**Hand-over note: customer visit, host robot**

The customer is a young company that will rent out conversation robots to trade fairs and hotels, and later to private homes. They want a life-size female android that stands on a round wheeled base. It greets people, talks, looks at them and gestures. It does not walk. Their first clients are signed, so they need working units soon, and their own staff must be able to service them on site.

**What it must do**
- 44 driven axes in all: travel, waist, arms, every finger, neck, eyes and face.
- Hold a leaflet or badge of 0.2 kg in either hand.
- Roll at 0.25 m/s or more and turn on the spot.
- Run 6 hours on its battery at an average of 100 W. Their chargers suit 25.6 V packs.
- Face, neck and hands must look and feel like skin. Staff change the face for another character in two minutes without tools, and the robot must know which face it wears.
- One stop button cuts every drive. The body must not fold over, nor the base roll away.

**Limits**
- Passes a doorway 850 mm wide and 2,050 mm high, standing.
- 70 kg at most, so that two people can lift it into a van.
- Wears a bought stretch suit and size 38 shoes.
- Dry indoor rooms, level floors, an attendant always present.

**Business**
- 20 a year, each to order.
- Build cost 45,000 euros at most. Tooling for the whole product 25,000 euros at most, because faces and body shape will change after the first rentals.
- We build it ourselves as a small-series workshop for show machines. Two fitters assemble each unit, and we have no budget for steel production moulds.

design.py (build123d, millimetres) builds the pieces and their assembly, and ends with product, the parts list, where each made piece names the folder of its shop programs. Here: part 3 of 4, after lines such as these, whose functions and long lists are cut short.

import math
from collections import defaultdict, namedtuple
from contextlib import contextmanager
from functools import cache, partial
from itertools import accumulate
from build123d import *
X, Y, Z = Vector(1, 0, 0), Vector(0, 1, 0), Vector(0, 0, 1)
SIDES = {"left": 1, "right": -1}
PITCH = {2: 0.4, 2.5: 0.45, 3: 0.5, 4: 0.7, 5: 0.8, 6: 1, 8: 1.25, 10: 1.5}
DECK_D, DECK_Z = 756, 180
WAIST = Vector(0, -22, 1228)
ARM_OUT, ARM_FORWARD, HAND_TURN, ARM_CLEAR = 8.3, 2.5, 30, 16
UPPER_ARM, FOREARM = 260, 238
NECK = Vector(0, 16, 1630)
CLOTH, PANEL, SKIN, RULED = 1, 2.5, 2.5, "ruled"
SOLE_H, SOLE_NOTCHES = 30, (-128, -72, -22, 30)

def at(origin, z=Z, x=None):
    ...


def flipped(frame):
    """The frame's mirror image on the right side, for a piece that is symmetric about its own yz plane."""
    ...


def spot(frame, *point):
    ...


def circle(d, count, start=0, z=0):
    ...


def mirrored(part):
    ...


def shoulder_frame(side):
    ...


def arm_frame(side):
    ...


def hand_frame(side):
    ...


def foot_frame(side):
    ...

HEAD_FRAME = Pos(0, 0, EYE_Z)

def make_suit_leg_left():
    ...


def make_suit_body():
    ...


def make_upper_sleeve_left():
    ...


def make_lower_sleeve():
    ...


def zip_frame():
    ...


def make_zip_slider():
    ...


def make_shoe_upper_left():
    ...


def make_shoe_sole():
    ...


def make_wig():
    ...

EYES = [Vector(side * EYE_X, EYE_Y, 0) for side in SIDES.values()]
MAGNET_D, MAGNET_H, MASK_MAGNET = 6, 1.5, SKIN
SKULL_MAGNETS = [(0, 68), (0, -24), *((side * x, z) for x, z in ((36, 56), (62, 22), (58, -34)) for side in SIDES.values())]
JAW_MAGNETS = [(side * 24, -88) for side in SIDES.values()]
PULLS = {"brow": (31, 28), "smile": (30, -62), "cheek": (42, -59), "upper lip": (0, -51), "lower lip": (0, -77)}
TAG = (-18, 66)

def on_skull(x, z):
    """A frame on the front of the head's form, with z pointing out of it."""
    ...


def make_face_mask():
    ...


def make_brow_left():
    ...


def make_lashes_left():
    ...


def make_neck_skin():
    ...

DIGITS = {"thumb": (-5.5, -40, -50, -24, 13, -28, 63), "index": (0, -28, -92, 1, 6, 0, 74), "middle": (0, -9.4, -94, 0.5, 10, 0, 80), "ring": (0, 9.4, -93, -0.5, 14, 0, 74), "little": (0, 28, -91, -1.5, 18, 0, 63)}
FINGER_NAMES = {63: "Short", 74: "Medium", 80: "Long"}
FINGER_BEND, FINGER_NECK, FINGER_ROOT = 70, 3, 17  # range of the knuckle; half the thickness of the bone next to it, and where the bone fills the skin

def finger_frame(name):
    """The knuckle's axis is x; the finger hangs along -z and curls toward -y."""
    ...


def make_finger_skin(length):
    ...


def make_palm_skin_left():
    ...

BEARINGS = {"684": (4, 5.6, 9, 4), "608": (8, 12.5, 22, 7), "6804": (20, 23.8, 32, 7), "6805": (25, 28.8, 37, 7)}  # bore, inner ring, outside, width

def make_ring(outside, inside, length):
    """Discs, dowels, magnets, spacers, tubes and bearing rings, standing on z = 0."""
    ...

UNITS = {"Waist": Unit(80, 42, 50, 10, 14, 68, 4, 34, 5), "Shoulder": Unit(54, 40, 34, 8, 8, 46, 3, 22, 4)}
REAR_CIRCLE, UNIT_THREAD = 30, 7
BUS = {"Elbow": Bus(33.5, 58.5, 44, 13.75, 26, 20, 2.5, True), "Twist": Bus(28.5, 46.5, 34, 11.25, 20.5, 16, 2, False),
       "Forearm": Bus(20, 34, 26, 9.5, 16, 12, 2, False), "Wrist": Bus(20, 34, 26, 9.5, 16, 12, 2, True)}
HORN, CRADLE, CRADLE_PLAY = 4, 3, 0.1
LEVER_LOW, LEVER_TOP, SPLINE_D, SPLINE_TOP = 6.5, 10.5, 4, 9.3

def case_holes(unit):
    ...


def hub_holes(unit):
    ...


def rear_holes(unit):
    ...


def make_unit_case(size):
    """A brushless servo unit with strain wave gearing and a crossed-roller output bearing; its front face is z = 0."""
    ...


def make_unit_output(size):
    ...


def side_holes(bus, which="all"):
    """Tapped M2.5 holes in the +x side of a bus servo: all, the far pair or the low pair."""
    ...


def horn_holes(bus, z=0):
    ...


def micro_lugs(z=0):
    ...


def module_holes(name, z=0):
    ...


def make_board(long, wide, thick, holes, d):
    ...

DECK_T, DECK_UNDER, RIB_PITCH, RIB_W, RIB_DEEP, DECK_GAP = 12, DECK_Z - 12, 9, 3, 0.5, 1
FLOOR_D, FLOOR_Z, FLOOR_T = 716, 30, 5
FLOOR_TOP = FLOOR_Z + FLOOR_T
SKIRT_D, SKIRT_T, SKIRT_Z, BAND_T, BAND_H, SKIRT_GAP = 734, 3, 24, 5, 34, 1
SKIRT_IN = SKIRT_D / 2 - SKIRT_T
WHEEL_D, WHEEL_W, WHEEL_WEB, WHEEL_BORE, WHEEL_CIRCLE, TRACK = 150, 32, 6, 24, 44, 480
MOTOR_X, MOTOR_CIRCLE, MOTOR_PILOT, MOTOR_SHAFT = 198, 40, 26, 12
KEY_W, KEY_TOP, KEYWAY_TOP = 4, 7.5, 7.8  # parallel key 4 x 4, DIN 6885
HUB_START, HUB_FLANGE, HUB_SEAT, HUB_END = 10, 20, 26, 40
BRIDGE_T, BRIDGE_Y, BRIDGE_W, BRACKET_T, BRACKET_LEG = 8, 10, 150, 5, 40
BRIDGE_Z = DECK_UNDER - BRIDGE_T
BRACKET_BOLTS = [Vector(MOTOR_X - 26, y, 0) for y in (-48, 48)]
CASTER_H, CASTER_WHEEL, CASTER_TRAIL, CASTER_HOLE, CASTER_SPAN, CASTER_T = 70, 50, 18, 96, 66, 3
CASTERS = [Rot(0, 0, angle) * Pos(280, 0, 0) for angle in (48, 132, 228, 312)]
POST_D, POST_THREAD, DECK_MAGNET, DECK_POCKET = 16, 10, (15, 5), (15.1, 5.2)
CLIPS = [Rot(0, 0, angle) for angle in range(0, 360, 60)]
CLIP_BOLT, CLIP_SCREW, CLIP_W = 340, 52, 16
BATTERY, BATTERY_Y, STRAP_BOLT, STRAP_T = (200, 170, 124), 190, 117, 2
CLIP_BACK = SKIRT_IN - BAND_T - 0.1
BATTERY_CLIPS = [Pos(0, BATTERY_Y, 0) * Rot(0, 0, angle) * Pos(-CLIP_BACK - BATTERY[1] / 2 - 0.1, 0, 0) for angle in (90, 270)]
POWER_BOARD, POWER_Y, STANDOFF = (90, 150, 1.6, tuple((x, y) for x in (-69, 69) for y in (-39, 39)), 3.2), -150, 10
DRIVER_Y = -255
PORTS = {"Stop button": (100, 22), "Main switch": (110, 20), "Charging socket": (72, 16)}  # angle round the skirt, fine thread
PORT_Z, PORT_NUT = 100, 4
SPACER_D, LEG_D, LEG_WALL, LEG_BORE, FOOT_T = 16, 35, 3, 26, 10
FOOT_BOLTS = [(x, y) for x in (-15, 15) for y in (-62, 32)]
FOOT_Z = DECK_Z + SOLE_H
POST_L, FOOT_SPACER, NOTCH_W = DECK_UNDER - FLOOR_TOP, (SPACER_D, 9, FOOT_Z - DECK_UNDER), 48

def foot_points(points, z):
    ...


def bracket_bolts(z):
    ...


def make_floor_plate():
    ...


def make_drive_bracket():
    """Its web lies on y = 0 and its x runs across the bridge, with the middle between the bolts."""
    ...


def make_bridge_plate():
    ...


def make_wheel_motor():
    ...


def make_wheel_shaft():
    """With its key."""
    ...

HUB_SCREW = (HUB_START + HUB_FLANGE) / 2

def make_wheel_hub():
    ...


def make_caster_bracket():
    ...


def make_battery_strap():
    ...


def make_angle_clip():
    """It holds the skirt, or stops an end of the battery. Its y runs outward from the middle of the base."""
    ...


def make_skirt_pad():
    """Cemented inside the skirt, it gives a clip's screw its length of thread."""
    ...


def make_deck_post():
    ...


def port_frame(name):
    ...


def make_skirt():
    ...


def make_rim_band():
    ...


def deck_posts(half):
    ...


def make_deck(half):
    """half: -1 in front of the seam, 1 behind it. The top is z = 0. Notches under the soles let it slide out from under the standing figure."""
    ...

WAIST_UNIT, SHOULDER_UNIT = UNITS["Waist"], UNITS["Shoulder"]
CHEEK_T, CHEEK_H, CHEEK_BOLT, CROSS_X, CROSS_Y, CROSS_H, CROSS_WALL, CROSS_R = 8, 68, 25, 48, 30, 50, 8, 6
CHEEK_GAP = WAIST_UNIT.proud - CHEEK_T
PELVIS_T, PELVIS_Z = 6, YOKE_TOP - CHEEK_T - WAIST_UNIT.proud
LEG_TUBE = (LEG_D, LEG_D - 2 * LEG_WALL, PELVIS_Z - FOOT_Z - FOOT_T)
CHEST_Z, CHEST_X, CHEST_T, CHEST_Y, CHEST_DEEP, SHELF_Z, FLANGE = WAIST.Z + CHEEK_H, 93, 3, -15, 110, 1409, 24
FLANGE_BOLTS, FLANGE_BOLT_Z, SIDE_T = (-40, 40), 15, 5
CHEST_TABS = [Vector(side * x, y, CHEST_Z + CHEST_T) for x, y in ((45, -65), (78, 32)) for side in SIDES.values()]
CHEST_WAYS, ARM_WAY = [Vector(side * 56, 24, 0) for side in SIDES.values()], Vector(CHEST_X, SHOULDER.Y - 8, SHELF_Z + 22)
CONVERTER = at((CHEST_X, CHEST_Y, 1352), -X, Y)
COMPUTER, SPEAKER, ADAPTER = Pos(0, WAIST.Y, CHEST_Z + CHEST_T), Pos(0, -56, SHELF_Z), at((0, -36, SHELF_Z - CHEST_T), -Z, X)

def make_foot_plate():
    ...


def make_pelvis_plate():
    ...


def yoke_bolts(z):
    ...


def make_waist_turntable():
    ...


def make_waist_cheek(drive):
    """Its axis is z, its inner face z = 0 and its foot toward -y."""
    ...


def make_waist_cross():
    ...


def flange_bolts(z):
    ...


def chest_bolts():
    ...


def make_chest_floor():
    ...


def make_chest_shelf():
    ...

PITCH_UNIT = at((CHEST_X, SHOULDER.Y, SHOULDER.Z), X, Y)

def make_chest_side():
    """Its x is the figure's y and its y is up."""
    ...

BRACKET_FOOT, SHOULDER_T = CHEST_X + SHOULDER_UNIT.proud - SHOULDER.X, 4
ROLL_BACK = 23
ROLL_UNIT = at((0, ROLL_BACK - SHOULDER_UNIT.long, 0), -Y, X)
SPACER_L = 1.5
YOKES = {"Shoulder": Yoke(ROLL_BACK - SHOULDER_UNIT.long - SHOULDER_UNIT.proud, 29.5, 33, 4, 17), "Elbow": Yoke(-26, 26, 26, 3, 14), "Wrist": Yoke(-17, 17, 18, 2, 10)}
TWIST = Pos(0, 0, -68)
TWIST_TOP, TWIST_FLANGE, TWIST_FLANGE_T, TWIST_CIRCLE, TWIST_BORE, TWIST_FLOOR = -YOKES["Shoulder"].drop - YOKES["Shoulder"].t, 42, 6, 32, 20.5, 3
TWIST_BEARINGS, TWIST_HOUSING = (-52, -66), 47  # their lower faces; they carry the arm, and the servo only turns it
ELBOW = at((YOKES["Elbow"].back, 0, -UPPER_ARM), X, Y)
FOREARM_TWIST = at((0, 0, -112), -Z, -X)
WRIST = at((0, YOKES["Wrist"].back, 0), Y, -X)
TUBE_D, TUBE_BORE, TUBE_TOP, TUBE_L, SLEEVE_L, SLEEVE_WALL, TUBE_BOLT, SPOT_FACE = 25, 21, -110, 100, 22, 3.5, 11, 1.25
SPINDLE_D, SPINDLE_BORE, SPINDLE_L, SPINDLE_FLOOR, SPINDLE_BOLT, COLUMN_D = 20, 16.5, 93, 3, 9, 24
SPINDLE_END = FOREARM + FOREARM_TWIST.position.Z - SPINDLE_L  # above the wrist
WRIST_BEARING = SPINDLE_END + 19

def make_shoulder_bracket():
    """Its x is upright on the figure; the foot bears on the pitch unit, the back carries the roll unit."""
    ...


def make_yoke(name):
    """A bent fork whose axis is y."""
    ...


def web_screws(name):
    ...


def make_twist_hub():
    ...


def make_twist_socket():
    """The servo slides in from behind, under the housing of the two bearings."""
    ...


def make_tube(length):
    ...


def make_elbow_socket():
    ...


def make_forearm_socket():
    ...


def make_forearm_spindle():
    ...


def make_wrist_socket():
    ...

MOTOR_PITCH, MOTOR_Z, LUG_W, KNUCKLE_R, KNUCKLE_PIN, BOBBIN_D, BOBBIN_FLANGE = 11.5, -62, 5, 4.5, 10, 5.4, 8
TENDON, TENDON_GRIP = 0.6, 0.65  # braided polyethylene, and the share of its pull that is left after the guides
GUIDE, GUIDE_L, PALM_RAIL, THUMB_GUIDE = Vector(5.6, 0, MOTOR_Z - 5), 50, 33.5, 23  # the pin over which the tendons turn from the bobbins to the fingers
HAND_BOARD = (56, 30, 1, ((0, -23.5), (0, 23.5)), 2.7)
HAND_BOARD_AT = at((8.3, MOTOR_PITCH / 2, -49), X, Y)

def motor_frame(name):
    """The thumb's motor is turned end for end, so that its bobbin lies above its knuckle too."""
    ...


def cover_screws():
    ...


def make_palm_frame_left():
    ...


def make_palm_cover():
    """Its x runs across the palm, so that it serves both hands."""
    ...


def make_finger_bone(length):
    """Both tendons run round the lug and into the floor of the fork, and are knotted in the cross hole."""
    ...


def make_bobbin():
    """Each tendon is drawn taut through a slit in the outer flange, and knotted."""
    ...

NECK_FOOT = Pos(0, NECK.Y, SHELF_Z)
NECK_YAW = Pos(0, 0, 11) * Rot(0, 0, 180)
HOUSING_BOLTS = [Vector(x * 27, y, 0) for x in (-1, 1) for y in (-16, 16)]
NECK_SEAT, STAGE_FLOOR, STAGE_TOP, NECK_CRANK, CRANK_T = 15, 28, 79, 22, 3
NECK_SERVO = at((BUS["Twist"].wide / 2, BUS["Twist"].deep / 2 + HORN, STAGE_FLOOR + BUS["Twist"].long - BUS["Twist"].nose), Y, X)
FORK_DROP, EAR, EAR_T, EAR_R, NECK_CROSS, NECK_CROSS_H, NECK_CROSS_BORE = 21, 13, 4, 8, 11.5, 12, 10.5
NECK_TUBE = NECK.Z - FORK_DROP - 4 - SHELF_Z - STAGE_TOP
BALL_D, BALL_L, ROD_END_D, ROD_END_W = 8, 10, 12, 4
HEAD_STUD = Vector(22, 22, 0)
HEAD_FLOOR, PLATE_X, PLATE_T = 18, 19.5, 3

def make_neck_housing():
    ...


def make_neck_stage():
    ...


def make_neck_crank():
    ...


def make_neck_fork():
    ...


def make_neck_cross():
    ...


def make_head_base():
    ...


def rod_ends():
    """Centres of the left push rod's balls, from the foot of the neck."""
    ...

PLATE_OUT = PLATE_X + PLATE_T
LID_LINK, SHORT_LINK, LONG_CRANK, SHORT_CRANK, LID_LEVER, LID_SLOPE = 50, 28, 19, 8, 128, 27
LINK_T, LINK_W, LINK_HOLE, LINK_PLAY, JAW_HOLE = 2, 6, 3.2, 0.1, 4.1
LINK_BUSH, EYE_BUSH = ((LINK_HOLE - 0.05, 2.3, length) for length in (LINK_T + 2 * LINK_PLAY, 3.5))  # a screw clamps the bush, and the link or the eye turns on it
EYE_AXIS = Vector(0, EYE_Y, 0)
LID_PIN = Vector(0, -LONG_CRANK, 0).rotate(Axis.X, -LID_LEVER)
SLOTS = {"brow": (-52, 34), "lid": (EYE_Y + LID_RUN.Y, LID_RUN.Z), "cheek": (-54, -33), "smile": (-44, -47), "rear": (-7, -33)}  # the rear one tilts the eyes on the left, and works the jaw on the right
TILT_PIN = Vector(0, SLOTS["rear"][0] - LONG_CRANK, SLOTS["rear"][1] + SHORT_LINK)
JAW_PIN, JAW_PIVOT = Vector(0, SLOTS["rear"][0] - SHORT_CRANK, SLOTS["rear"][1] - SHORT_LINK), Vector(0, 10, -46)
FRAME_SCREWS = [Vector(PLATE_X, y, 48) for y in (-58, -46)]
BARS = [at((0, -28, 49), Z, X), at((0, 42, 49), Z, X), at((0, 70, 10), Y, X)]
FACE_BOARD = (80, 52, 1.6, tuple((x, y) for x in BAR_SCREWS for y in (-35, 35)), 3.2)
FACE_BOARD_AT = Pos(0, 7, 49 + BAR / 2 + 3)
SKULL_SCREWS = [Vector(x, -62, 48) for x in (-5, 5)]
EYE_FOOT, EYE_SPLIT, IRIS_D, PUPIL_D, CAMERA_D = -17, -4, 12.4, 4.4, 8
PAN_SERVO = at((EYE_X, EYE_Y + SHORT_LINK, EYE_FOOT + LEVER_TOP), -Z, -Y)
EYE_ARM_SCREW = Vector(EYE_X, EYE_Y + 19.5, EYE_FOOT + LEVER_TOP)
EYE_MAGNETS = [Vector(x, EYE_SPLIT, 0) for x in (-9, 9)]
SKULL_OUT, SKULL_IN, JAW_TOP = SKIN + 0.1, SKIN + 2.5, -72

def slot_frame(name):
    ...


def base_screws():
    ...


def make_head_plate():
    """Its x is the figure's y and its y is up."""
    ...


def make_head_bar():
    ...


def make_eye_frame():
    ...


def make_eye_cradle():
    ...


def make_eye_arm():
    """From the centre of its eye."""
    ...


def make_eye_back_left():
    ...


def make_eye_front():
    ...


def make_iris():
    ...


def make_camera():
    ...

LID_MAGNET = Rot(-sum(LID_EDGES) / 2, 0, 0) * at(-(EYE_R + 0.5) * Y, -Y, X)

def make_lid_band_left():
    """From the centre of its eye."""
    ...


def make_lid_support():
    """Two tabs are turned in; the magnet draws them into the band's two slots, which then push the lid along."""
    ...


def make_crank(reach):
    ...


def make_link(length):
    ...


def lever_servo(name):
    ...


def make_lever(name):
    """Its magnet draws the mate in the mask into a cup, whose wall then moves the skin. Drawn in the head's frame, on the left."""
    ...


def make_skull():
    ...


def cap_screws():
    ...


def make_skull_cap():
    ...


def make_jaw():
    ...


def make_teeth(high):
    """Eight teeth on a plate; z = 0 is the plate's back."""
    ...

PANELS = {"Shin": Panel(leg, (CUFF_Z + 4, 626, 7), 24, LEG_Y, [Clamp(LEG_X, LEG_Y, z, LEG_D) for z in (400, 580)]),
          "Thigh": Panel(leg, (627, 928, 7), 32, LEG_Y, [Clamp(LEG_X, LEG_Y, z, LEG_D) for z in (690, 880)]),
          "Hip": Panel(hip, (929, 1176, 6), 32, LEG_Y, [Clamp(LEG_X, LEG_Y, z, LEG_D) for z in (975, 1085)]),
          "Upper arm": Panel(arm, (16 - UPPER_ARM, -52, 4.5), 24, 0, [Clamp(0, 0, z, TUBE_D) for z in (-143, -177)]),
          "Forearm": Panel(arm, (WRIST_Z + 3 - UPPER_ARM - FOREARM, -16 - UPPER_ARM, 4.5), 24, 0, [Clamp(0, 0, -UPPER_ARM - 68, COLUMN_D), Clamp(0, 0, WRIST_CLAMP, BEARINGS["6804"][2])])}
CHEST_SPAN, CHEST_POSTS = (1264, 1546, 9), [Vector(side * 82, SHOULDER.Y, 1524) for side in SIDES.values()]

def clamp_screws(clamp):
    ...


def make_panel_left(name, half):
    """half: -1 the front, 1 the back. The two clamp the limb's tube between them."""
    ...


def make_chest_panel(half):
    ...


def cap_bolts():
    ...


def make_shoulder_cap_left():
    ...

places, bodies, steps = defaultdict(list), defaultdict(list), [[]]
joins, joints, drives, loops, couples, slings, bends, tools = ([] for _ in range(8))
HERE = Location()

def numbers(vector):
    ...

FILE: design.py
class Link:
    """A body. Places are given in its frame and for the left side; side -1 mirrors them."""

    def __init__(self, name, frame=HERE, side=1):
        self.name, self.frame, self.side = name, frame, side
        self.hand = "left" if side > 0 else "right"

    def at(self, frame, side=1):
        return Link(self.name, self.frame * frame, self.side * side)

    def point(self, point):
        p = spot(self.frame, point)
        return Vector(self.side * p.X, p.Y, p.Z)

    def way(self, way):
        return (self.point(way) - self.point((0, 0, 0))).normalized()

    def copy(self, piece, place=HERE):
        places[piece].append(self.frame * place if self.side > 0 else flipped(self.frame * place))
        bodies[self.name].append(name := f"{piece}-{len(places[piece])}")
        return name

    def step(self, copies, way=None, travel=40, then=()):
        """It comes from way; then: the moves beyond that, outward."""
        route = {"path": [numbers(self.way(move) * move.length) for move in (way * travel, *then)]} if then else {"from": numbers(self.way(way)), "travel": travel} if way else {}
        steps[-1].append({"put": copies, **route})

    def put(self, piece, place=HERE, way=None, travel=40, then=(), **held):
        """held: press, glue, weld ... and the copy or copies it is joined to."""
        name = self.copy(piece, place)
        self.step([name], way, travel, then)
        fasten(name, **held)
        return name

    def dress(self, piece, place=HERE, **held):
        """Stretch cloth, silicone and rubber are opened, or squeezed, and put on by hand."""
        name = self.copy(piece, place)
        steps[-1].append({"put": [name], "in_place": "opened"})
        fasten(name, **held)
        return name

    def screws(self, kind, d, length, points, way=Z, then=()):
        """points: where the heads bear; way: where the heads face."""
        piece = f"{kind} screw {'M' * (kind != 'Tapping')}{d}x{length}"
        self.step([self.copy(piece, at(p, way)) for p in points], way, length + 2, then)

    def hinge(self, name, on, point, axis, span=None, **more):
        joints.append({"name": name, "type": "hinge", "on": on.name, "moves": self.name, "at": numbers(self.point(point)), "axis": numbers(self.way(axis) * self.side), **({"range": list(span)} if span else {}), **more})


def fasten(name, **held):
    joins.extend([name, other, how] for how, others in held.items() for other in ([others] if isinstance(others, str) else others))


@contextmanager
def group(name, link, way, travel):
    """What is built on the bench and then goes in as one."""
    steps.append([])
    yield
    built = steps.pop()
    steps[-1].append({"group": name, "steps": built})
    link.step([f"@{name}"], way, travel)


# Rated and peak torque in N m and speed in degrees a second, at the drive's own output
RATINGS = {"Wheel": (6, 14, 240), "Waist": (35, 70, 30), "Shoulder": (15, 28, 60), "Elbow": (6, 10.6, 180), "Twist": (2.7, 4.4, 270), "Forearm": (0.6, 1, 400), "Wrist": (0.6, 1, 400),
           "Micro": (0.2, 0.3, 650), "Finger": (0.12, 0.17, 180)}


def drive(joint, by, kind, ratio=1, share=1, **more):
    rated, peak, speed = RATINGS[kind]
    drives.append({"joint": joint, "by": by, "rated": round(rated * ratio * share, 2), "peak": round(peak * ratio * share, 2), "speed": round(speed / ratio), **({"brake": True} if kind in ("Wheel", "Waist") else {}), **more})


def motor(piece, fixed, moving, place=HERE, way=None, travel=60, turn=0):
    """A bought drive: its case on one body, its output on another. Both links have the same frame."""
    pair = [fixed.copy(f"{piece} case", place), moving.copy(f"{piece} output", place * Rot(0, 0, turn))]
    fixed.step(pair, way, travel)
    return pair


def bus_screws(link, size, place, which):
    for side in SIDES.values():
        link.at(place).screws("Button", 2.5, 6, [Vector(side * (p.X + CRADLE), p.Y, p.Z) for p in side_holes(BUS[size], which)], side * X)


def bearing(size, inner, outer, place, way, travel, seat_in):
    """Its outer ring is bonded into its seat."""
    rings = [inner.copy(f"Bearing {size} inner ring", place), outer.copy(f"Bearing {size} outer ring", place)]
    inner.step(rings, way, travel)
    fasten(rings[1], glue=seat_in)
    return rings[0]


def idler(size, carrier, ring, place, seat_in, spacer, gap, length):
    """A ball bearing on a screw between two spacers; place is the carrier's face, with z pointing out."""
    bore, _, _, wide = BEARINGS[size]
    carrier, ring, outer = carrier.at(place), ring.at(place), CHEEK_GAP if bore > 4 else SPACER_L
    carrier.put(spacer, HERE, Z, 15)
    bearing(size, carrier, ring, Pos(0, 0, gap), Z, 15, seat_in)
    carrier.put("Waist spacer" if bore > 4 else "Pivot spacer", Pos(0, 0, gap + wide), Z, 10)
    carrier.screws("Cap" if bore > 4 else "Button", bore, length, [(0, 0, gap + wide + outer)])


def cross_bolt(link, point, tube_d, d, length):
    half = tube_d / 2 + SLEEVE_WALL - SPOT_FACE
    link.screws("Cap", d, length, [point + half * X], X)
    link.put(f"Lock nut M{d}", at(point - half * X, -X), -X, 8)


def module(link, name, place, thread=3, piece=None):
    link.at(place).put(piece or name, HERE, Z, 15)
    link.at(place).screws("Button", 3, 2 + thread, module_holes(name, 2))


def panels(link, name, grips):
    for half, way in (("front", -Y), ("back", Y)):
        link.put(f"{name} {half} {link.hand}", HERE, way, 130, clamp=grips)
    link.screws("Tapping", 2.9, 13, [p + 4 * Y for c in PANELS[name].clamps for p in clamp_screws(c)], Y)


def arms_clear(*hands):
    """The hanging arms lie against the body; the controller lifts them before it uses these ranges to the full."""
    return {f"{hand} shoulder roll": ARM_CLEAR for hand in hands}


base = Link("base")
wheels = []

def build_base():
    base.put("Floor plate", Pos(0, 0, FLOOR_Z))
    base.step([base.copy("Angle clip", place * Rot(0, 0, -90)) for place in CLIPS + BATTERY_CLIPS], Z)
    base.screws("Button", 4, 6, [spot(place, CLIP_BOLT, 0, FLOOR_TOP + STRAP_T) for place in CLIPS + BATTERY_CLIPS])
    for k, place in enumerate(CASTERS, 1):
        fixed, fork, wheel = base.at(Pos(place.position)), Link(f"caster fork {k}", Pos(place.position)), Link(f"caster wheel {k}", Pos(place.position))
        axle = Vector(0, CASTER_TRAIL, CASTER_WHEEL / 2)
        with group(f"caster {k}", base, Z, 90):
            base.put("Caster bracket", place)
            parts = [fixed.copy("Caster stem"), fork.copy("Caster fork"), wheel.copy("Caster wheel", at(axle - 10 * X, X))]
            fixed.step(parts, -Z, 60)
            fixed.put("Lock nut M10", Pos(0, 0, CASTER_H + CASTER_T), Z, 20)
        base.at(place).screws("Button", 5, 8, [(0, side * CASTER_SPAN, FLOOR_TOP + CASTER_T) for side in SIDES.values()])
        fork.hinge(f"caster swivel {k}", base, (0, 0, CASTER_H), Z)
        wheel.hinge(f"caster roll {k}", fork, axle, X)
        wheels.append([f"caster roll {k}", parts[2]])
    for hand, side in SIDES.items():
        axle = at((MOTOR_X, 0, WHEEL_D / 2), X, Y)
        fixed, wheel = Link("base", axle, side), Link(f"{hand} drive wheel", axle, side)
        with group(f"{hand} wheel drive", base, Z, 170):
            Link("base", HERE, side).put("Drive bracket", at((MOTOR_X, 0, 0), Z, -Y))
            drive(f"{hand} wheel", motor("Wheel motor", fixed, wheel, HERE, -Z, 60), "Wheel")
            fixed.screws("Cap", 5, 12, circle(MOTOR_CIRCLE, 4, 45, BRACKET_T))
            wheel.put("Wheel hub", HERE, Z)
            wheel.screws("Set", 4, 5, [(0, KEY_TOP + 5, HUB_SCREW)], Y)
            tyre = wheel.put("Wheel", Pos(0, 0, HUB_SEAT), Z)
            wheel.screws("Cap", 5, 12, circle(WHEEL_CIRCLE, 4, 45, HUB_SEAT + WHEEL_WEB))
        wheel.hinge(f"{hand} wheel", base, (0, 0, 0), Z)
        wheels.insert(0, [f"{hand} wheel", tyre])
        Link("base", HERE, side).screws("Button", 5, 10, [p + (FLOOR_TOP + BRACKET_T) * Z for p in BRACKET_BOLTS], Z, [-40 * X, 140 * Z])
    base.put("Bridge plate", Pos(0, 0, BRIDGE_Z), Z)
    base.screws("Flat", 5, 14, bracket_bolts(DECK_UNDER))
    base.put("Battery", Pos(0, BATTERY_Y, FLOOR_TOP), Z, 150)
    base.put("Battery strap", Pos(0, BATTERY_Y, FLOOR_TOP) * Rot(0, 0, 90), Z, 150)
    base.screws("Button", 5, 8, [(side * STRAP_BOLT, BATTERY_Y, FLOOR_TOP + 2) for side in SIDES.values()])
    board = base.at(Pos(0, POWER_Y, FLOOR_TOP))
    board.step([board.copy("Standoff", Pos(x, y, 0)) for x, y in POWER_BOARD[3]], Z, 10)
    board.put("Power board", Pos(0, 0, STANDOFF), Z)
    board.screws("Button", 3, 6, [(x, y, STANDOFF + POWER_BOARD[2]) for x, y in POWER_BOARD[3]])
    module(base, "Wheel driver", Pos(0, DRIVER_Y, FLOOR_TOP), 4)
    with group("skirt", base, Z, 160):
        skirt = base.put("Skirt")
        base.put("Rim band", Pos(0, 0, SKIRT_Z), -Z, glue=skirt)
        base.put("Rim band", Pos(0, 0, DECK_UNDER - BAND_H), Z, glue=skirt)
        for place in CLIPS:
            base.at(place).put("Skirt pad", at((CLIP_BACK, 0, CLIP_SCREW), X, Y), -X, 10, glue=skirt)
    for place in CLIPS:
        base.at(place).screws("Tapping", 2.9, 9.5, [(CLIP_BACK - STRAP_T, 0, CLIP_SCREW)], -X)
    for name in PORTS:
        port, rim = base.at(port_frame(name)), PORTS[name][1] / 2 + PORT_NUT
        port.put(name, HERE, Z)
        port.put(f"{name} nut", at((0, 0, -SKIRT_T - rim * rim / (2 * SKIRT_IN)), -Z), -Z, 30, [100 * Y])
    for name, half in (("Deck front", -1), ("Deck back", 1)):
        posts = [base.put("Deck post", Pos(p + FLOOR_TOP * Z), Z, 140) for p in deck_posts(half)]
        base.screws("Button", 5, 12, [p + FLOOR_Z * Z for p in deck_posts(half)], -Z)
        with group(name.lower(), base, half * Y, 450):
            deck = base.put(name, Pos(0, 0, DECK_Z))
            for p, post in zip(deck_posts(half), posts):
                base.put("Magnet 15x5", at(p + (DECK_UNDER + DECK_POCKET[1]) * Z, -Z), -Z, 10, glue=deck, magnet=post)


def build_legs():
    feet = [Link("base", foot_frame(1), side) for side in SIDES.values()]
    soles = [foot.put("Shoe sole", HERE, Z) for foot in feet]
    base.step([base.copy("Foot spacer", Pos(p)) for p in foot_points(FOOT_BOLTS, DECK_UNDER)], Z, 50)
    with group("leg frame", base, Z, 60):
        pelvis = base.put("Pelvis plate", Pos(0, WAIST.Y, PELVIS_Z))
        tubes = [foot.put("Leg tube", Pos(0, 0, SOLE_H + FOOT_T), -Z, weld=pelvis) for foot in feet]
        for foot, tube in zip(feet, tubes):
            foot.put("Foot plate", Pos(0, 0, SOLE_H), -Z, weld=tube)
    base.screws("Cap", 8, 60, foot_points(FOOT_BOLTS, FOOT_Z + FOOT_T))
    for p in foot_points([(0, 0)], PELVIS_Z):
        base.dress(f"Grommet for {PELVIS_T} mm", Pos(p))
    return feet, soles, tubes


def build_waist():
    centre = Pos(WAIST)
    pelvis, table, cross, chest = (Link(name, centre) for name in ("base", "waist turntable", "waist cross", "chest"))
    under = PELVIS_Z - WAIST.Z
    drive("waist yaw", motor("Waist unit", pelvis, table, Pos(0, 0, under), -Z), "Waist")
    pelvis.screws("Button", 4, 12, [p + (under + PELVIS_T) * Z for p in case_holes(WAIST_UNIT)])

    def cheeks(link, out, up, reach):
        """A drive cheek with its unit on the side out, and an idler cheek opposite; up points away from their feet."""
        frames = [at(way * (reach + CHEEK_GAP), way, up.cross(way)) for way in (out, -out)]
        return frames, [link.put(piece, frame, up) for piece, frame in zip(("Waist drive cheek", "Waist idler cheek"), frames)]

    def unit(joint, link, frame):
        drive(joint, motor("Waist unit", link, cross, frame * Pos(0, 0, CHEEK_T) * Rot(0, 180, 0), link.at(frame).way(Z)), "Waist")
        link.at(frame).screws("Flat", 4, 14, case_holes(WAIST_UNIT), -Z)

    def close(link, frames, seat_in):
        inward = -cross.at(frames[0]).way(Z)
        for p in sorted((spot(frames[0], p) for p in circle(WAIST_UNIT.hub_circle, 4, 45, -CHEEK_GAP - CROSS_WALL)), key=lambda p: p.Z):
            cross.screws("Cap", 5, 16, [p], inward, [(CHEEK_H - 16 - p.Z) * Z, -140 * X])
        idler("608", cross, link, frames[1] * Pos(0, 0, -CHEEK_GAP), seat_in, "Waist spacer", CHEEK_GAP, 20)

    with group("waist yoke", base, Z, 40):
        table.put("Waist turntable", Pos(0, 0, -CHEEK_H - CHEEK_T))
        lower, (_, lower_idler) = cheeks(table, X, Z, CROSS_X)
        table.screws("Flat", 4, 16, yoke_bolts(-CHEEK_H - CHEEK_T), -Z)
        unit("waist pitch", table, lower[0])
    table.screws("Cap", 5, 16, circle(WAIST_UNIT.hub_circle, 4, 45, -CHEEK_H))
    cross.put("Waist cross", HERE, Z, 80)
    close(table, lower, lower_idler)
    with group("chest yoke", base, Z, 90):
        Link("chest").put("Chest floor")
        upper, (_, upper_idler) = cheeks(chest, Y, -Z, CROSS_Y)
        Link("chest").screws("Button", 4, 12, chest_bolts())
        unit("waist roll", chest, upper[0])
    close(chest, upper, upper_idler)
    table.hinge("waist yaw", base, (0, 0, 0), Z, (-30, 30), after=arms_clear(*SIDES))
    cross.hinge("waist pitch", table, (0, 0, 0), X, (-15, 15))
    chest.hinge("waist roll", cross, (0, 0, 0), Y, (-15, 15), after=arms_clear(*SIDES))


chest = Link("chest")


def build_neck():
    column, fixed = Link("neck column", NECK_FOOT), chest.at(NECK_FOOT)
    bus = BUS["Twist"]
    with group("neck", chest, Z, 60):
        housing = fixed.put("Neck housing")
        drive("neck yaw", motor("Twist servo", fixed, column, NECK_YAW, -Z), "Twist")
        bus_screws(fixed, "Twist", NECK_YAW, "low")
        ring = bearing("6805", column, fixed, Pos(0, 0, NECK_SEAT), Z, 15, housing)
        column.put("Neck stage", HERE, Z, 20, glue=ring)
        column.screws("Cap", 2, 6, horn_holes(bus, NECK_YAW.position.Z + 3))
        servos = {}
        for hand, side in SIDES.items():
            holder, crank = Link(column.name, NECK_FOOT, side), Link(f"{hand} neck crank", NECK_FOOT, side)
            servos[hand] = motor("Twist servo", holder, crank, NECK_SERVO, Y, 50)
            holder.at(NECK_SERVO).screws("Button", 2.5, 6, [p + CRADLE * X for p in side_holes(bus)], X)
            crank.put("Neck crank", NECK_SERVO * Rot(0, 0, -90), Y, 10)
            crank.at(NECK_SERVO).screws("Cap", 2, 6, horn_holes(bus, CRANK_T))
            crank.at(NECK_SERVO).hinge(f"{hand} neck servo", column, (0, 0, 0), Z, (-75, 75))
        column.put("Neck tube", Pos(0, 0, STAGE_TOP), Z, 30)
        cross_bolt(column, (STAGE_TOP + TUBE_BOLT) * Z, TUBE_D, 4, 35)
    fixed.screws("Tapping", 2.9, 13, [p - CHEST_T * Z for p in HOUSING_BOLTS], -Z)
    column.hinge("neck yaw", chest, (0, 0, 0), Z, (-50, 50))
    drive("neck pitch", servos["left"], "Twist", 2, **{"with": "neck roll"})
    drive("neck roll", servos["right"], "Twist", 2, **{"with": "neck pitch"})


def bolt_flange(half, z):
    half.screws("Button", 4, 14, flange_bolts(z), X)
    half.step([half.copy("Lock nut M4", at(p - (SIDE_T + CHEST_T) * X, -X)) for p in flange_bolts(z)], -X, 8)


def line_ways(z):
    for p in CHEST_WAYS:
        chest.dress(f"Grommet for {CHEST_T} mm", Pos(p + z * Z))


def build_chest():
    line_ways(CHEST_Z)
    module(chest, "Computer", COMPUTER)
    with group("chest top", chest, Z, 40):
        chest.put("Chest shelf")
        line_ways(SHELF_Z - CHEST_T)
        module(chest, "Speaker", SPEAKER)
        module(chest, "Bus adapter", ADAPTER)
        build_neck()
        for hand, side in SIDES.items():
            half = Link("chest", HERE, side)
            with group(f"{hand} chest side", half, X, 60):
                chest.put("Chest side", at((side * (CHEST_X + SIDE_T / 2) - SIDE_T / 2, 0, 0), X, Y))
                half.dress(f"Grommet for {SIDE_T} mm", at(ARM_WAY, X))
                drive(f"{hand} shoulder pitch", motor("Shoulder unit", half, Link(f"{hand} shoulder", HERE, side), PITCH_UNIT, -X, 20, -ARM_FORWARD), "Shoulder")
                half.at(PITCH_UNIT).screws("Button", 3, 10, [p + SIDE_T * Z for p in case_holes(SHOULDER_UNIT)])
                module(chest, "Converter", CONVERTER if side > 0 else flipped(CONVERTER), 4, f"Converter {12 if side > 0 else 6} V")
            bolt_flange(half, SHELF_Z - FLANGE_BOLT_Z)
    for side in SIDES.values():
        bolt_flange(Link("chest", HERE, side), CHEST_Z + FLANGE_BOLT_Z)


def build_hand(hand, side, wrist):
    palm_link, yoke = Link(f"{hand} hand", hand_frame(1), side), YOKES["Wrist"]
    bones = {}
    with group(f"{hand} hand", palm_link, -Z, 40):
        frame = palm_link.put(f"Palm frame {hand}")
        palm_link.put("Guide pin", at(GUIDE + PALM_RAIL * Y, -Y), Y, GUIDE_L + 2, glue=frame)
        for name, (*_, length) in DIGITS.items():
            finger, bobbin, joint = Link(f"{hand} {name} bone", hand_frame(1) * finger_frame(name), side), Link(f"{hand} {name} bobbin", hand_frame(1), side), f"{hand} {name}"
            with group(f"{joint} motor", palm_link, -X, 20):
                pair = motor("Finger motor", palm_link, bobbin, motor_frame(name))
                bobbin.at(motor_frame(name)).put("Bobbin", HERE, Z, 10, glue=pair[1])
            bones[name] = (finger, finger.put(f"{FINGER_NAMES[length]} finger bone", HERE, -Z, 12))
            finger.put("Knuckle pin", at(-KNUCKLE_PIN / 2 * X, X), X if name == "thumb" else -X, 10.2, [] if name == "thumb" else [30 * Y], press=bones[name][1])
            finger.hinge(joint, palm_link, (0, 0, 0), -X, (0, FINGER_BEND), after=arms_clear(hand))
            bobbin.at(motor_frame(name)).hinge(f"{joint} winder", palm_link, (0, 0, 0), Z)
            ratio = (2 * KNUCKLE_R + TENDON) / (BOBBIN_D + TENDON)
            couples.append({"follows": f"{joint} winder", "drive": joint, "ratio": ratio, "cable": True})
            drive(joint, pair, "Finger", ratio, TENDON_GRIP)
        palm_link.put("Palm cover", Rot(0, 0, -90), -X, 20)
        palm_link.screws("Tapping", 2.2, 6.5, cover_screws(), -X)
        palm_link.put("Hand board", HAND_BOARD_AT, X, 10)
        palm_link.at(HAND_BOARD_AT).screws("Tapping", 2.2, 6.5, [(x, y, HAND_BOARD[2]) for x, y in HAND_BOARD[3]])
        palm_link.put("Wrist yoke", HERE, Z, 10)
        palm_link.screws("Tapping", 2.9, 9.5, web_screws("Wrist"))
    for way in (Y, -Y):
        palm_link.at(at(way * (yoke.back + yoke.t), way, X)).screws("Cap", 2, 5, horn_holes(BUS["Wrist"]))
    palm_link.hinge(f"{hand} wrist", wrist, (0, 0, 0), Y, (-40, 40), after=arms_clear(hand))
    tools.append({"on": frame, "at": numbers(palm_link.point((-14, 0, -70))), "payload_kg": 0.2})
    return palm_link, bones


def build_arm(hand, side):
    arm_at, fore_at = arm_frame(1), arm_frame(1) * Pos(0, 0, -UPPER_ARM)
    shoulder, fork, upper = Link(f"{hand} shoulder", shoulder_frame(1), side), Link(f"{hand} shoulder yoke", arm_at, side), Link(f"{hand} upper arm", arm_at, side)
    fore, wrist = Link(f"{hand} forearm", fore_at, side), Link(f"{hand} wrist stem", hand_frame(1), side)
    shoulder.put("Shoulder bracket", at((0, 0, 0), X, -Z), X)
    shoulder.at(at((0, 0, 0), X, Y)).screws("Cap", 4, 10, circle(SHOULDER_UNIT.hub_circle, 4, 45, BRACKET_FOOT + SHOULDER_T))
    drive(f"{hand} shoulder roll", motor("Shoulder unit", shoulder, Link(fork.name, shoulder.frame, side), ROLL_UNIT, X, 60, ARM_OUT), "Shoulder")
    shoulder.screws("Button", 3, 10, [spot(ROLL_UNIT, p) + SHOULDER_T * Y for p in rear_holes(SHOULDER_UNIT)], Y)
    with group(f"{hand} arm", fork, -Z, 50):
        with group(f"{hand} upper arm", upper, -Z, 10):
            housing = upper.put("Twist socket")
            tube = upper.put("Arm tube", Pos(0, 0, TUBE_TOP - TUBE_L), -Z, 30)
            upper.put("Elbow socket", HERE, -Z, 30)
            for z in (TUBE_TOP - TUBE_BOLT, TUBE_TOP - TUBE_L + TUBE_BOLT):
                cross_bolt(upper, z * Z, TUBE_D, 4, 35)
            drive(f"{hand} arm twist", motor("Twist servo", upper, fork, TWIST, Y, 50), "Twist")
            bus_screws(upper, "Twist", TWIST, "low")
            inner_rings = [bearing("6805", fork, upper, Pos(0, 0, z), Z, 30, housing) for z in TWIST_BEARINGS[::-1]]
            fork.put("Twist hub", HERE, Z, 35, glue=inner_rings)
            fork.screws("Cap", 2, 6, horn_holes(BUS["Twist"], TWIST.position.Z + TWIST_FLOOR))
            drive(f"{hand} elbow", motor("Elbow servo", upper, Link(fore.name, arm_at, side), ELBOW, -Z, 20), "Elbow")
            bus_screws(upper, "Elbow", ELBOW, "far")
        yoke = fork.put("Shoulder yoke", HERE, Z, 10)
        fork.screws("Button", 4, 10, circle(TWIST_CIRCLE, 4, 45, -YOKES["Shoulder"].drop))
        with group(f"{hand} forearm", fore, -Z, 40):
            socket = fore.put("Forearm socket")
            fore.put("Elbow yoke", Rot(0, 0, 90), Z, 10)
            fore.at(Rot(0, 0, 90)).screws("Tapping", 2.9, 13, web_screws("Elbow"))
            stem = Link(wrist.name, fore_at * FOREARM_TWIST * Rot(0, 0, HAND_TURN), side)
            drive(f"{hand} forearm twist", motor("Forearm servo", fore, Link(wrist.name, fore_at, side), FOREARM_TWIST, -Z, 20, HAND_TURN), "Forearm")
            bus_screws(fore, "Forearm", FOREARM_TWIST, "low")
            spindle = stem.put("Forearm spindle", HERE, Z, 10)
            stem.screws("Cap", 2, 6, horn_holes(BUS["Forearm"], SPINDLE_FLOOR))
            rings = [wrist.copy("Bearing 6804 inner ring", Pos(0, 0, WRIST_BEARING)), Link(fore.name, wrist.frame, side).copy("Bearing 6804 outer ring", Pos(0, 0, WRIST_BEARING))]
            wrist.step(rings, -Z, 30)
            fasten(rings[0], glue=spindle)
            wrist.put("Wrist socket", HERE, -Z, 25)
            cross_bolt(wrist, (SPINDLE_END + SPINDLE_BOLT) * Z, SPINDLE_D, 3, 30)
            drive(f"{hand} wrist", motor("Wrist servo", wrist, Link(f"{hand} hand", wrist.frame, side), WRIST, -Z, 20), "Wrist")
            bus_screws(wrist, "Wrist", WRIST, "far")
            palm_link, bones = build_hand(hand, side, wrist)
        for way in (X, -X):
            fore.at(at(way * (YOKES["Elbow"].back + YOKES["Elbow"].t), way, Y)).screws("Button", 2.5, 6, horn_holes(BUS["Elbow"]))
        slings.append([palm_link.dress(f"Palm skin {hand}"), wrist.name, palm_link.name])
        for name, (finger, bone) in bones.items():
            slings.append([finger.dress(f"{FINGER_NAMES[DIGITS[name][-1]]} finger skin", press=bone), palm_link.name, finger.name])
        panels(Link(fore.name, arm_at, side), "Forearm", [socket, rings[1]])
        panels(upper, "Upper arm", [tube])
    front = YOKES["Shoulder"].front - YOKES["Shoulder"].t
    fork.at(at(front * Y, -Y, X)).screws("Button", 4, 10, circle(SHOULDER_UNIT.hub_circle, 4, 45))
    idler("684", shoulder, Link(fork.name, shoulder.frame, side), at((ROLL_BACK + SHOULDER_T) * Y, Y, X), yoke, "Pivot spacer", SPACER_L, 12)
    shoulder.put(f"Shoulder cap {hand}", HERE, Z, 30)
    shoulder.screws("Button", 3, 8, [p - 3 * Y for p in cap_bolts()], -Y)
    shoulder.hinge(f"{hand} shoulder pitch", chest, (0, 0, 0), -X, (-20, 90), after=arms_clear(hand))
    fork.hinge(f"{hand} shoulder roll", shoulder, (0, 0, 0), -Y, (0, 70))
    upper.hinge(f"{hand} arm twist", fork, (0, 0, 0), Z, (-60, 60), after=arms_clear(hand))
    fore.hinge(f"{hand} elbow", upper, (0, 0, 0), -X, (0, 110))
    wrist.hinge(f"{hand} forearm twist", fore, (0, 0, 0), Z, (-80, 80), after=arms_clear(hand))
    return shoulder, upper, fore


head = Link("head", HEAD_FRAME)


def micro(carrier, output, place, tapping=False, turn=0):
    """A face servo in its window; output is the name of the body that it turns."""
    fixed, moving = carrier.at(place), Link(output, carrier.frame * place, carrier.side)
    pair = motor("Face servo", fixed, moving, HERE, Z, 14, turn)
    fixed.screws(*(("Tapping", 2.2, 6.5) if tapping else ("Cap", 2, 5)), micro_lugs(1.5))
    return pair, moving


def crank_drive(joint, carrier, place, reach, turn, swing, tapping=False):
    """A face servo with its crank, which points turn degrees from the servo's length."""
    pair, crank = micro(carrier, f"{joint} crank", place, tapping, turn)
    crank = crank.at(Rot(0, 0, turn))
    crank.put("Long crank" if reach == LONG_CRANK else "Short crank", HERE, Z, 8)
    crank.screws("Cap", 2, 5, [LEVER_TOP * Z])
    crank.hinge(f"{joint} servo", carrier, (0, 0, 0), Z, (-swing, swing))
    return pair, crank, reach


def pivot(link, bush, length):
    link.put(bush, HERE, Z, 6)
    link.screws("Tapping", 2.2, length, [(LINK_BUSH if bush == "Link bush" else EYE_BUSH)[2] * Z])


def connect(joint, cranked, driven, pin, ratio=1):
    """The link from a crank to the pin of what it drives; pin is given in the driven link's frame."""
    pair, crank, reach = cranked
    start, out = crank.point((0, reach, LEVER_TOP + LINK_PLAY)), crank.way(Z)
    end = driven.point(pin)
    end -= out * (end - start).dot(out)
    link, length = Link(f"{joint} link"), round((end - start).length)
    link.put("Long link" if length == LID_LINK else "Short link", at(start, out, (end - start).cross(out)), out, 6)
    for body, point in ((crank, start), (driven, end)):
        pivot(Link(body.name, at(point - out * LINK_PLAY, out)), "Link bush", 6.5)
    link.hinge(f"{joint} link pin", crank, start, out, (-120, 120))
    loops.append({"between": [link.name, driven.name], "at": numbers(end), "axis": numbers(out)})
    drive(joint, pair, "Micro", ratio)


holds, lid_magnets = [], {}


def hold(link, place, carrier, sunk=0):
    """A magnet in the skull, the jaw or a lever, under its mate in the mask; sunk: how far the mate stands out of the mask."""
    link = link.at(on_skull(*place) * Pos(0, 0, -MASK_MAGNET - sunk))
    holds.append((link, link.put(f"Magnet {MAGNET_D}x{MAGNET_H}", Pos(0, 0, -MAGNET_H), Z, 5, glue=carrier), f"Magnet {MAGNET_D}x{MAGNET_H + sunk:g}"))


def lever_drive(joint, name, carrier, travel, tapping=False):
    """travel: mm at the magnet, each way."""
    servo, tip = lever_servo(name), on_skull(*PULLS[name])
    pair, moving = micro(carrier, f"{joint} lever", servo, tapping)
    lever = Link(moving.name, HEAD_FRAME, carrier.side)
    arm_copy = lever.put(f"{name.capitalize()} lever" + f" {carrier.hand}" * (name in SLOTS), HERE, X, 8, [-2 * Z, 30 * Y, 50 * Z] * (name == "lower lip"))
    moving.screws("Cap", 2, 5, [LEVER_TOP * Z])
    hold(lever, PULLS[name], arm_copy, MAGNET_H)
    reach = spot(tip, 0, 0, -MASK_MAGNET) - servo.position
    lever.hinge(joint, carrier, servo.position, -X, [round(math.degrees(mm / math.hypot(reach.Y, reach.Z))) for mm in travel])
    drive(joint, pair, "Micro")


def build_eyes():
    cradle_link = Link("eye cradle", HEAD_FRAME)
    lids = {}
    frame = head.put("Eye frame")
    lever_drive("upper lip", "upper lip", head, (0, 4), True)
    head.put("Upper teeth", at((0, -66, -56.5), -Z, -X), -Z, 10, glue=frame)
    with group("eye cradle", head, Y, 30):
        cradle_link.put("Eye cradle")
        cranks = {hand: crank_drive(f"{hand} eye pan", Link(cradle_link.name, HEAD_FRAME, side), PAN_SERVO, SHORT_CRANK, 180, 45, True) for hand, side in SIDES.items()}
    head.put("Eye shaft", at(EYE_AXIS - 16 * X, X), X, 40, glue=frame)
    for hand, side in SIDES.items():
        lid = Link(f"{hand} lid band", HEAD_FRAME * Pos(EYES[0]), side)
        lids[hand], band = lid, lid.put(f"Lid band {hand}", HERE, X, 20)
        lid_magnets[hand] = lid.at(LID_MAGNET).put("Magnet 3x1", HERE, Z, 4, glue=band)
        lid.hinge(f"{hand} lid", head, (0, 0, 0), X, (0, 45))
        eye, post = Link(f"{hand} eyeball", lid.frame, side), Link(cradle_link.name, lid.frame, side)
        with group(f"{hand} eye", eye, -Z, 30):
            back = eye.put(f"Eye back {hand}")
            eye.put("Eye camera", HERE, -Y, 12, glue=back)
            mates = [eye.put("Magnet 3x1", at(p, Y), -Y, 4, glue=back) for p in EYE_MAGNETS]
            with group(f"{hand} eye front", eye, -Y, 15):
                front = eye.put("Eye front")
                eye.put("Iris", HERE, -Y, 6, glue=front)
                for p, mate in zip(EYE_MAGNETS, mates):
                    eye.put("Magnet 3x1", at(p, -Y), Y, 4, glue=front, magnet=mate)
            post.put("Eye arm", HERE, -Z, 10)
            pivot(eye.at(at(EYE_FOOT * Z, -Z)), "Eye bush", 9.5)
        post.screws("Tapping", 2.2, 9.5, [EYE_ARM_SCREW - EYES[0] + 3 * Z])
        eye.hinge(f"{hand} eye pan", cradle_link, (0, 0, 0), Z * side, (-40, 40))
        connect(f"{hand} eye pan", cranks[hand], eye, (SHORT_CRANK, 0, 0))
    cradle_link.hinge("eye tilt", head, EYE_AXIS, -X, (-20, 10))
    return cradle_link, lids


def build_head():
    centre = Pos(NECK)
    column, cross, skull_base, jaw = Link("neck column", centre), Link("neck cross", centre), Link("head", centre), Link("jaw bone", HEAD_FRAME)
    halves = {hand: Link("head", HEAD_FRAME, side) for hand, side in SIDES.items()}
    with group("head", head, Z, 30):
        fork = column.put("Neck fork")
        cross.put("Neck cross", HERE, Z, 20)
        for way in (X, -X):
            idler("684", cross, column, at(way * NECK_CROSS, way), fork, "Pivot spacer", SPACER_L, 12)
        seat_copy = skull_base.put("Head base", HERE, Z, 30)
        for side in SIDES.values():
            Link("head", centre, side).put("Insert M3", at(HEAD_STUD - BALL_L / 2 * X, X), X, 10, press=seat_copy)
        for way in (Y, -Y):
            idler("684", cross, skull_base, at(way * NECK_CROSS, way), seat_copy, "Pivot spacer", SPACER_L, 12)
        for half in halves.values():
            head.put("Head plate", at((half.side * (PLATE_X + PLATE_T / 2) - PLATE_T / 2, 0, 0), X, Y), half.way(X), 10)
            half.screws("Tapping", 2.9, 9.5, [p + PLATE_T * X for p in base_screws()], X)
        head.step([head.copy("Head bar", bar) for bar in BARS], Z, 70)
        with group("eyes", head, -Y, 60):
            cradle_link, lids = build_eyes()
        rear = {}
        for hand, half in halves.items():
            half.screws("Tapping", 2.9, 9.5, [Vector(PLATE_OUT, p.Y, p.Z) for p in [*FRAME_SCREWS, *(bar.position for bar in BARS)]], X)
            for name, travel in (("brow", (-4, 4)), ("smile", (-2, 5)), ("cheek", (-6, 0))):
                lever_drive(f"{hand} {name}", name, half, travel)
            connect(f"{hand} lid", crank_drive(f"{hand} lid", half, slot_frame("lid"), LONG_CRANK, 180 - LID_LEVER, 50), lids[hand], LID_PIN)
            rear[hand] = crank_drive("eye tilt" if half.side > 0 else "jaw", half, slot_frame("rear"), LONG_CRANK if half.side > 0 else SHORT_CRANK, 180, 70)
        connect("eye tilt", rear["left"], cradle_link, TILT_PIN, 2)
        with group("jaw", jaw, -Y - Z, 40):
            jaw_copy = jaw.put("Jaw")
            lever_drive("lower lip", "lower lip", jaw, (-4, 0), True)
            jaw.put("Lower teeth", Pos(0, -64.5, JAW_TOP + 1), Z, 10, glue=jaw_copy)
            for place in JAW_MAGNETS:
                hold(jaw, place, jaw_copy)
        for half in halves.values():
            idler("684", half, Link(jaw.name, HEAD_FRAME, half.side), at(JAW_PIVOT + PLATE_OUT * X, X), jaw_copy, "Jaw spacer", LEVER_LOW, 20)
            half.put("Lock nut M4", at(JAW_PIVOT + PLATE_X * X, -X), -X, 6)
        connect("jaw", rear["right"], jaw, JAW_PIN, 3.1)
        head.put("Face board", FACE_BOARD_AT, Z, 20)
        head.at(FACE_BOARD_AT).screws("Tapping", 2.9, 9.5, [(x, y, FACE_BOARD[2]) for x, y in FACE_BOARD[3]])
    cross_bolt(column, -(FORK_DROP + 4 + TUBE_BOLT) * Z, TUBE_D, 4, 35)
    low, high = rod_ends()
    for hand, side in SIDES.items():
        crank, link, top = (Link(name, NECK_FOOT, side) for name in (f"{hand} neck crank", f"{hand} neck rod", "head"))
        along = (high - low).normalized()
        link.step([link.copy("Push rod", at(low, along, Y.cross(along))), crank.copy("Rod ball", at(low, Y)), top.copy("Rod ball", at(high, X))], X + Y, 20)
        crank.screws("Cap", 3, 14, [low + BALL_L / 2 * Y], Y)
        top.screws("Cap", 3, 16, [high + BALL_L / 2 * X], X)
        joints.append({"name": f"{hand} neck rod end", "type": "ball", "on": crank.name, "moves": link.name, "at": numbers(link.point(low)), "axis": numbers(link.way(along)), "range": [-80, 80]})
        loops.append({"between": [link.name, "head"], "type": "ball", "at": numbers(link.point(high)), "axis": [1, 0, 0]})
    cross.hinge("neck pitch", column, (0, 0, 0), X, (-30, 40))
    skull_base.hinge("neck roll", cross, (0, 0, 0), Y, (-20, 20))
    jaw.hinge("jaw", head, JAW_PIVOT, X, (0, 15))
    with group("skull", head, -Y, 130):
        skull_copy = head.put("Skull")
        for place in SKULL_MAGNETS:
            hold(head, place, skull_copy)
        head.at(on_skull(*TAG)).put("Tag reader", Pos(0, 0, -SKULL_IN + 0.8 - 2), -Z, 5, glue=skull_copy)
    head.screws("Tapping", 2.9, 9.5, [p - 3 * Y for p in SKULL_SCREWS], -Y)
    cap = head.put("Skull cap", HERE, Y, 80)
    head.screws("Tapping", 2.9, 9.5, [p + 3 * Y for p in cap_screws()], Y)
    return cap


def dress_head(cap):
    with group("face", head, -Y, 130):
        mask = head.put("Face mask")
        for link, mate, piece in holds:
            magnet = link.put(piece, HERE, -Z, 5, magnet=mate)
            if link.name in (head.name, "jaw bone"):
                fasten(magnet, press=mask)
            elif link.name == "lower lip lever":
                slings.append([mask, head.name, link.name])
            else:
                bends.append([mask, magnet])
        head.at(on_skull(*TAG)).put("Face tag", Pos(0, 0, -SKIN - 0.05), -Z, 5)
        for hand, side in SIDES.items():
            half = Link("head", HEAD_FRAME, side)
            lid = Link(f"{hand} lid band", HEAD_FRAME, side)
            bends.append([mask, lid.put("Lid support", Pos(EYES[0]), Y - Z, 6, magnet=lid_magnets[hand])])
            for hair in ("Brow", "Lashes"):
                half.put(f"{hair} {hand}", HERE, -Y, 6, sew=mask)
    slings.append([mask, head.name, "jaw bone"])
    wig = head.dress("Wig", glue=cap, rests="Suit body-1")
    slings.append([wig, "head", "chest"])  # its ends only lie on the shoulders, and slide there

def build():
    build_base()
    feet, soles, tubes = build_legs()
    build_waist()
    build_chest()
    cap = build_head()
    arms = {hand: build_arm(hand, side) for hand, side in SIDES.items()}
    for name, way in (("front", -Y), ("back", Y)):
        chest.put(f"Chest {name}", HERE, way, 150)
    chest.screws("Tapping", 2.9, 13, [p + 4 * Y for p in CHEST_POSTS], Y)
    for way in (-Y, Y):
        chest.screws("Tapping", 2.9, 9.5, [p - CHEST_T * Z for p in CHEST_TABS if p.dot(way) > 0], -Z, [-38 * Z, 120 * way])
    neck = chest.dress("Neck skin")
    slings.append([neck, "chest", "head"])
    bends.append([neck, "Jaw-1"])
    for foot, sole, tube in zip(feet, soles, tubes):
        foot.dress(f"Shoe upper {foot.hand}", glue=sole)  # the shoe is bought whole, slit at the heel and closed round the leg
        for name in ("Shin", "Thigh", "Hip"):
            panels(Link("base", HERE, foot.side), name, [tube])
    # The suit is one garment that opens along the inner seams of its legs; its sleeves are sewn in, though they lie on other bodies
    left = base.dress("Suit leg left")
    right = Link("base", HERE, -1).dress("Suit leg right", sew=left)
    body = chest.dress("Suit body", sew=[left, right])
    chest.at(zip_frame()).put("Zip slider", HERE, Z, 10)
    for hand, (shoulder, upper, fore) in arms.items():
        top, low = Link(upper.name, HERE, upper.side).dress(f"Upper sleeve {hand}"), Link(fore.name, upper.frame, upper.side).dress("Lower sleeve")
        slings.extend([[top, shoulder.name, upper.name], [low, upper.name, fore.name]])
    slings.append([body, "base", "chest"])
    dress_head(cap)


build()

# ---- The pieces: how each is drawn, and what it is made of or bought as
shapes, pieces = {}, {}
NYLON, STEEL, ALLOY = ("PA12", "#2b2b2e plastic"), ("mild steel S235", "black paint"), ("aluminium 6061-T6", "aluminium")
SHEET, IVORY, FLESH_TONE = ("aluminium 5052-H32", "#3a3a3e paint"), ("PA12", "#e8e2d4 plastic"), ("silicone", "#e0a583 rubber")
STRONG = ("structural steel S355", "black paint")
SUIT_BLACK, DARK = "#1f1d22 fabric", "#26262a plastic"


def made(name, stuff, make, *sizes):
    shapes[name], pieces[name] = partial(make, *sizes), {"folder": name.lower().replace(" ", "_"), "material": stuff[0], "finish": stuff[1]}


def bought(name, sold_as, make, *sizes, **more):
    shapes[name], pieces[name] = partial(make, *sizes), {"bought": sold_as, **more}


def pair(enter, name, stuff, make, *sizes, **more):
    """A left piece and its mirror image."""
    enter(f"{name} left", stuff, make, *sizes, **more)
    enter(f"{name} right", stuff, lambda: mirrored(make(*sizes)), **more)


def threads(d, starts, way, depth, male=False):
    return [{"male": male, "d": d, "pitch": PITCH[d], "from": numbers(Vector(p)), "to": numbers(Vector(p) + way * depth)} for p in starts]


def bought_drive(name, sold_as, case, output, grams, case_threads=(), output_threads=()):
    bought(f"{name} case", sold_as, *case, material="aluminium", finish=DARK, grams=grams[0], threads=list(case_threads))
    bought(f"{name} output", sold_as, *output, material="steel", finish="steel", grams=grams[1], threads=list(output_threads))


made("Floor plate", STEEL, make_floor_plate)
made("Drive bracket", STEEL, make_drive_bracket)
made("Bridge plate", STEEL, make_bridge_plate)
made("Caster bracket", STEEL, make_caster_bracket)
made("Battery strap", SHEET, make_battery_strap)
made("Angle clip", SHEET, make_angle_clip)
made("Wheel hub", ALLOY, make_wheel_hub)
made("Skirt", ("ABS", "#4a4642 plastic"), make_skirt)
made("Rim band", ("ABS", "#1c1b1b plastic"), make_rim_band)
made("Deck front", ("ABS", "#2c2826 plastic"), make_deck, -1)
made("Deck back", ("ABS", "#2c2826 plastic"), make_deck, 1)
made("Skirt pad", ("ABS", "#1c1b1b plastic"), make_skirt_pad)
made("Deck post", ("mild steel S235", "zinc steel"), make_deck_post)
made("Foot spacer", ALLOY, make_ring, *FOOT_SPACER)
made("Foot plate", STEEL, make_foot_plate)
made("Leg tube", STEEL, make_ring, *LEG_TUBE)
made("Pelvis plate", STEEL, make_pelvis_plate)
made("Waist turntable", ALLOY, make_waist_turntable)
made("Waist drive cheek", ALLOY, make_waist_cheek, True)
made("Waist idler cheek", ALLOY, make_waist_cheek, False)
made("Waist cross", ALLOY, make_waist_cross)
SPACERS = {"Waist spacer": (12, 8.2, CHEEK_GAP), "Pivot spacer": (5.5, 4.1, SPACER_L), "Jaw spacer": (5.5, 4.1, LEVER_LOW), "Link bush": LINK_BUSH, "Eye bush": EYE_BUSH}
for name, sizes in SPACERS.items():
    made(name, ("brass C360", "brass"), make_ring, *sizes)
made("Chest floor", STRONG, make_chest_floor)
made("Chest shelf", SHEET, make_chest_shelf)
made("Chest side", ALLOY, make_chest_side)
made("Shoulder bracket", STRONG, make_shoulder_bracket)
for name in YOKES:
    made(f"{name} yoke", STRONG if name == "Shoulder" else SHEET, make_yoke, name)
made("Twist hub", ALLOY, make_twist_hub)
made("Twist socket", NYLON, make_twist_socket)
made("Arm tube", ALLOY, make_tube, TUBE_L)
made("Elbow socket", NYLON, make_elbow_socket)
made("Forearm socket", NYLON, make_forearm_socket)
made("Forearm spindle", ALLOY, make_forearm_spindle)
made("Wrist socket", NYLON, make_wrist_socket)
pair(made, "Palm frame", IVORY, make_palm_frame_left)
made("Palm cover", IVORY, make_palm_cover)
made("Bobbin", IVORY, make_bobbin)
for length, name in FINGER_NAMES.items():
    made(f"{name} finger bone", IVORY, make_finger_bone, length)
    made(f"{name} finger skin", FLESH_TONE, make_finger_skin, length)
pair(made, "Palm skin", FLESH_TONE, make_palm_skin_left)
made("Neck housing", IVORY, make_neck_housing)
made("Neck stage", IVORY, make_neck_stage)
made("Neck crank", ALLOY, make_neck_crank)
made("Neck tube", ALLOY, make_tube, NECK_TUBE)
made("Neck fork", IVORY, make_neck_fork)
made("Neck cross", ALLOY, make_neck_cross)
made("Head base", IVORY, make_head_base)
made("Head plate", ALLOY, make_head_plate)
made("Head bar", IVORY, make_head_bar)
made("Eye frame", IVORY, make_eye_frame)
made("Eye cradle", IVORY, make_eye_cradle)
made("Eye arm", IVORY, make_eye_arm)
pair(made, "Eye back", ("resin", "#f2eee8 plastic"), make_eye_back_left)
made("Eye front", ("resin", "#f2eee8 plastic"), make_eye_front)
made("Iris", ("resin", "#62798a plastic"), make_iris)
pair(made, "Lid band", ("resin", "#d69a7a plastic"), make_lid_band_left)
for name, reach, length in (("Long", LONG_CRANK, LID_LINK), ("Short", SHORT_CRANK, SHORT_LINK)):
    made(f"{name} crank", IVORY, make_crank, reach)
    made(f"{name} link", ("stainless steel 304", "stainless steel"), make_link, length)
for name in PULLS:
    pair(made, f"{name.capitalize()} lever", IVORY, make_lever, name) if name in SLOTS else made(f"{name.capitalize()} lever", IVORY, make_lever, name)
made("Skull", IVORY, make_skull)
made("Skull cap", IVORY, make_skull_cap)
made("Jaw", IVORY, make_jaw)
made("Upper teeth", ("resin", "#f4f0e6 plastic"), make_teeth, 7)
made("Lower teeth", ("resin", "#f4f0e6 plastic"), make_teeth, 5)
made("Face mask", FLESH_TONE, make_face_mask)
made("Neck skin", FLESH_TONE, make_neck_skin)
for name, half in (("front", -1), ("back", 1)):
    made(f"Chest {name}", NYLON, make_chest_panel, half)
    for limb in PANELS:
        pair(made, f"{limb} {name}", NYLON, make_panel_left, limb, half)
pair(made, "Shoulder cap", NYLON, make_shoulder_cap_left)
BOARDS = {"Power board": POWER_BOARD, "Face board": FACE_BOARD, "Hand board": HAND_BOARD}
for name, sizes in BOARDS.items():
    made(name, ("FR4", "green"), make_board, *sizes)

CLOTH_LOOK, BODICE = {"material": "fabric", "finish": SUIT_BLACK}, "stretch suit, body with collar and zip"
pair(bought, "Suit leg", "stretch suit, leg", make_suit_leg_left, **CLOTH_LOOK, grams=90)
bought("Suit body", BODICE, make_suit_body, **CLOTH_LOOK, grams=110)
pair(bought, "Upper sleeve", "stretch suit, upper sleeve", make_upper_sleeve_left, **CLOTH_LOOK, grams=14)
bought("Lower sleeve", "stretch suit, lower sleeve", make_lower_sleeve, **CLOTH_LOOK, grams=20)
bought("Zip slider", BODICE, make_zip_slider, material="zinc", finish="chrome", grams=5)
pair(bought, "Shoe upper", "knit sock sneaker size 38, upper", make_shoe_upper_left, material="fabric", finish="#b3a89d fabric", grams=60)
bought("Shoe sole", "sneaker sole size 38, pierced for the bolts", make_shoe_sole, material="plastic", finish="#f1ece6 plastic", grams=150)
bought("Wig", "long blond synthetic wig", make_wig, material="fabric", finish="#cdb07a fabric", grams=220)
pair(bought, "Brow", "false eyebrow", make_brow_left, material="fabric", finish="#9a7556 fabric", grams=0.2)
pair(bought, "Lashes", "strip lashes", make_lashes_left, material="fabric", finish="#33261f fabric", grams=0.1)
bought("Lid support", "steel foil 0.25, domed, with two tabs", make_lid_support, material="steel", finish="#d69a7a paint", grams=0.15, flexible=True)
bought("Face tag", "NFC tag 10 mm", make_ring, 10, 0, 0.6, material="plastic", finish="white plastic", grams=0.1)
bought("Tag reader", "NFC reader module 16 mm, 3.3 V 0.1 W", make_ring, 16, 0, 2, material="plastic", finish="green plastic", grams=1)
bought("Eye camera", "USB camera module 8 mm, 5 V 0.5 W", make_camera, material="plastic", finish="black plastic", grams=1.5)

bought_drive("Wheel motor", "DC servo motor 24 V 90 W, geared 75:1, with power-off brake and 500-pulse encoder", (make_wheel_motor,), (make_wheel_shaft,), (1750, 50), threads(5, circle(MOTOR_CIRCLE, 4, 45), -Z, 10))
for size, sold_as, grams in (("Waist", "brushless servo actuator 24 V 100 W 100:1 with brake and absolute encoder", (720, 160)), ("Shoulder", "brushless servo actuator 24 V 40 W 100:1 with absolute encoder", (290, 60))):
    unit = UNITS[size]
    bought_drive(f"{size} unit", sold_as, (make_unit_case, size), (make_unit_output, size), grams,
                 threads(unit.case_screw, case_holes(unit), -Z, UNIT_THREAD) + threads(3, rear_holes(unit), Z, UNIT_THREAD), threads(unit.hub_screw, hub_holes(unit), -Z, unit.proud - 1))
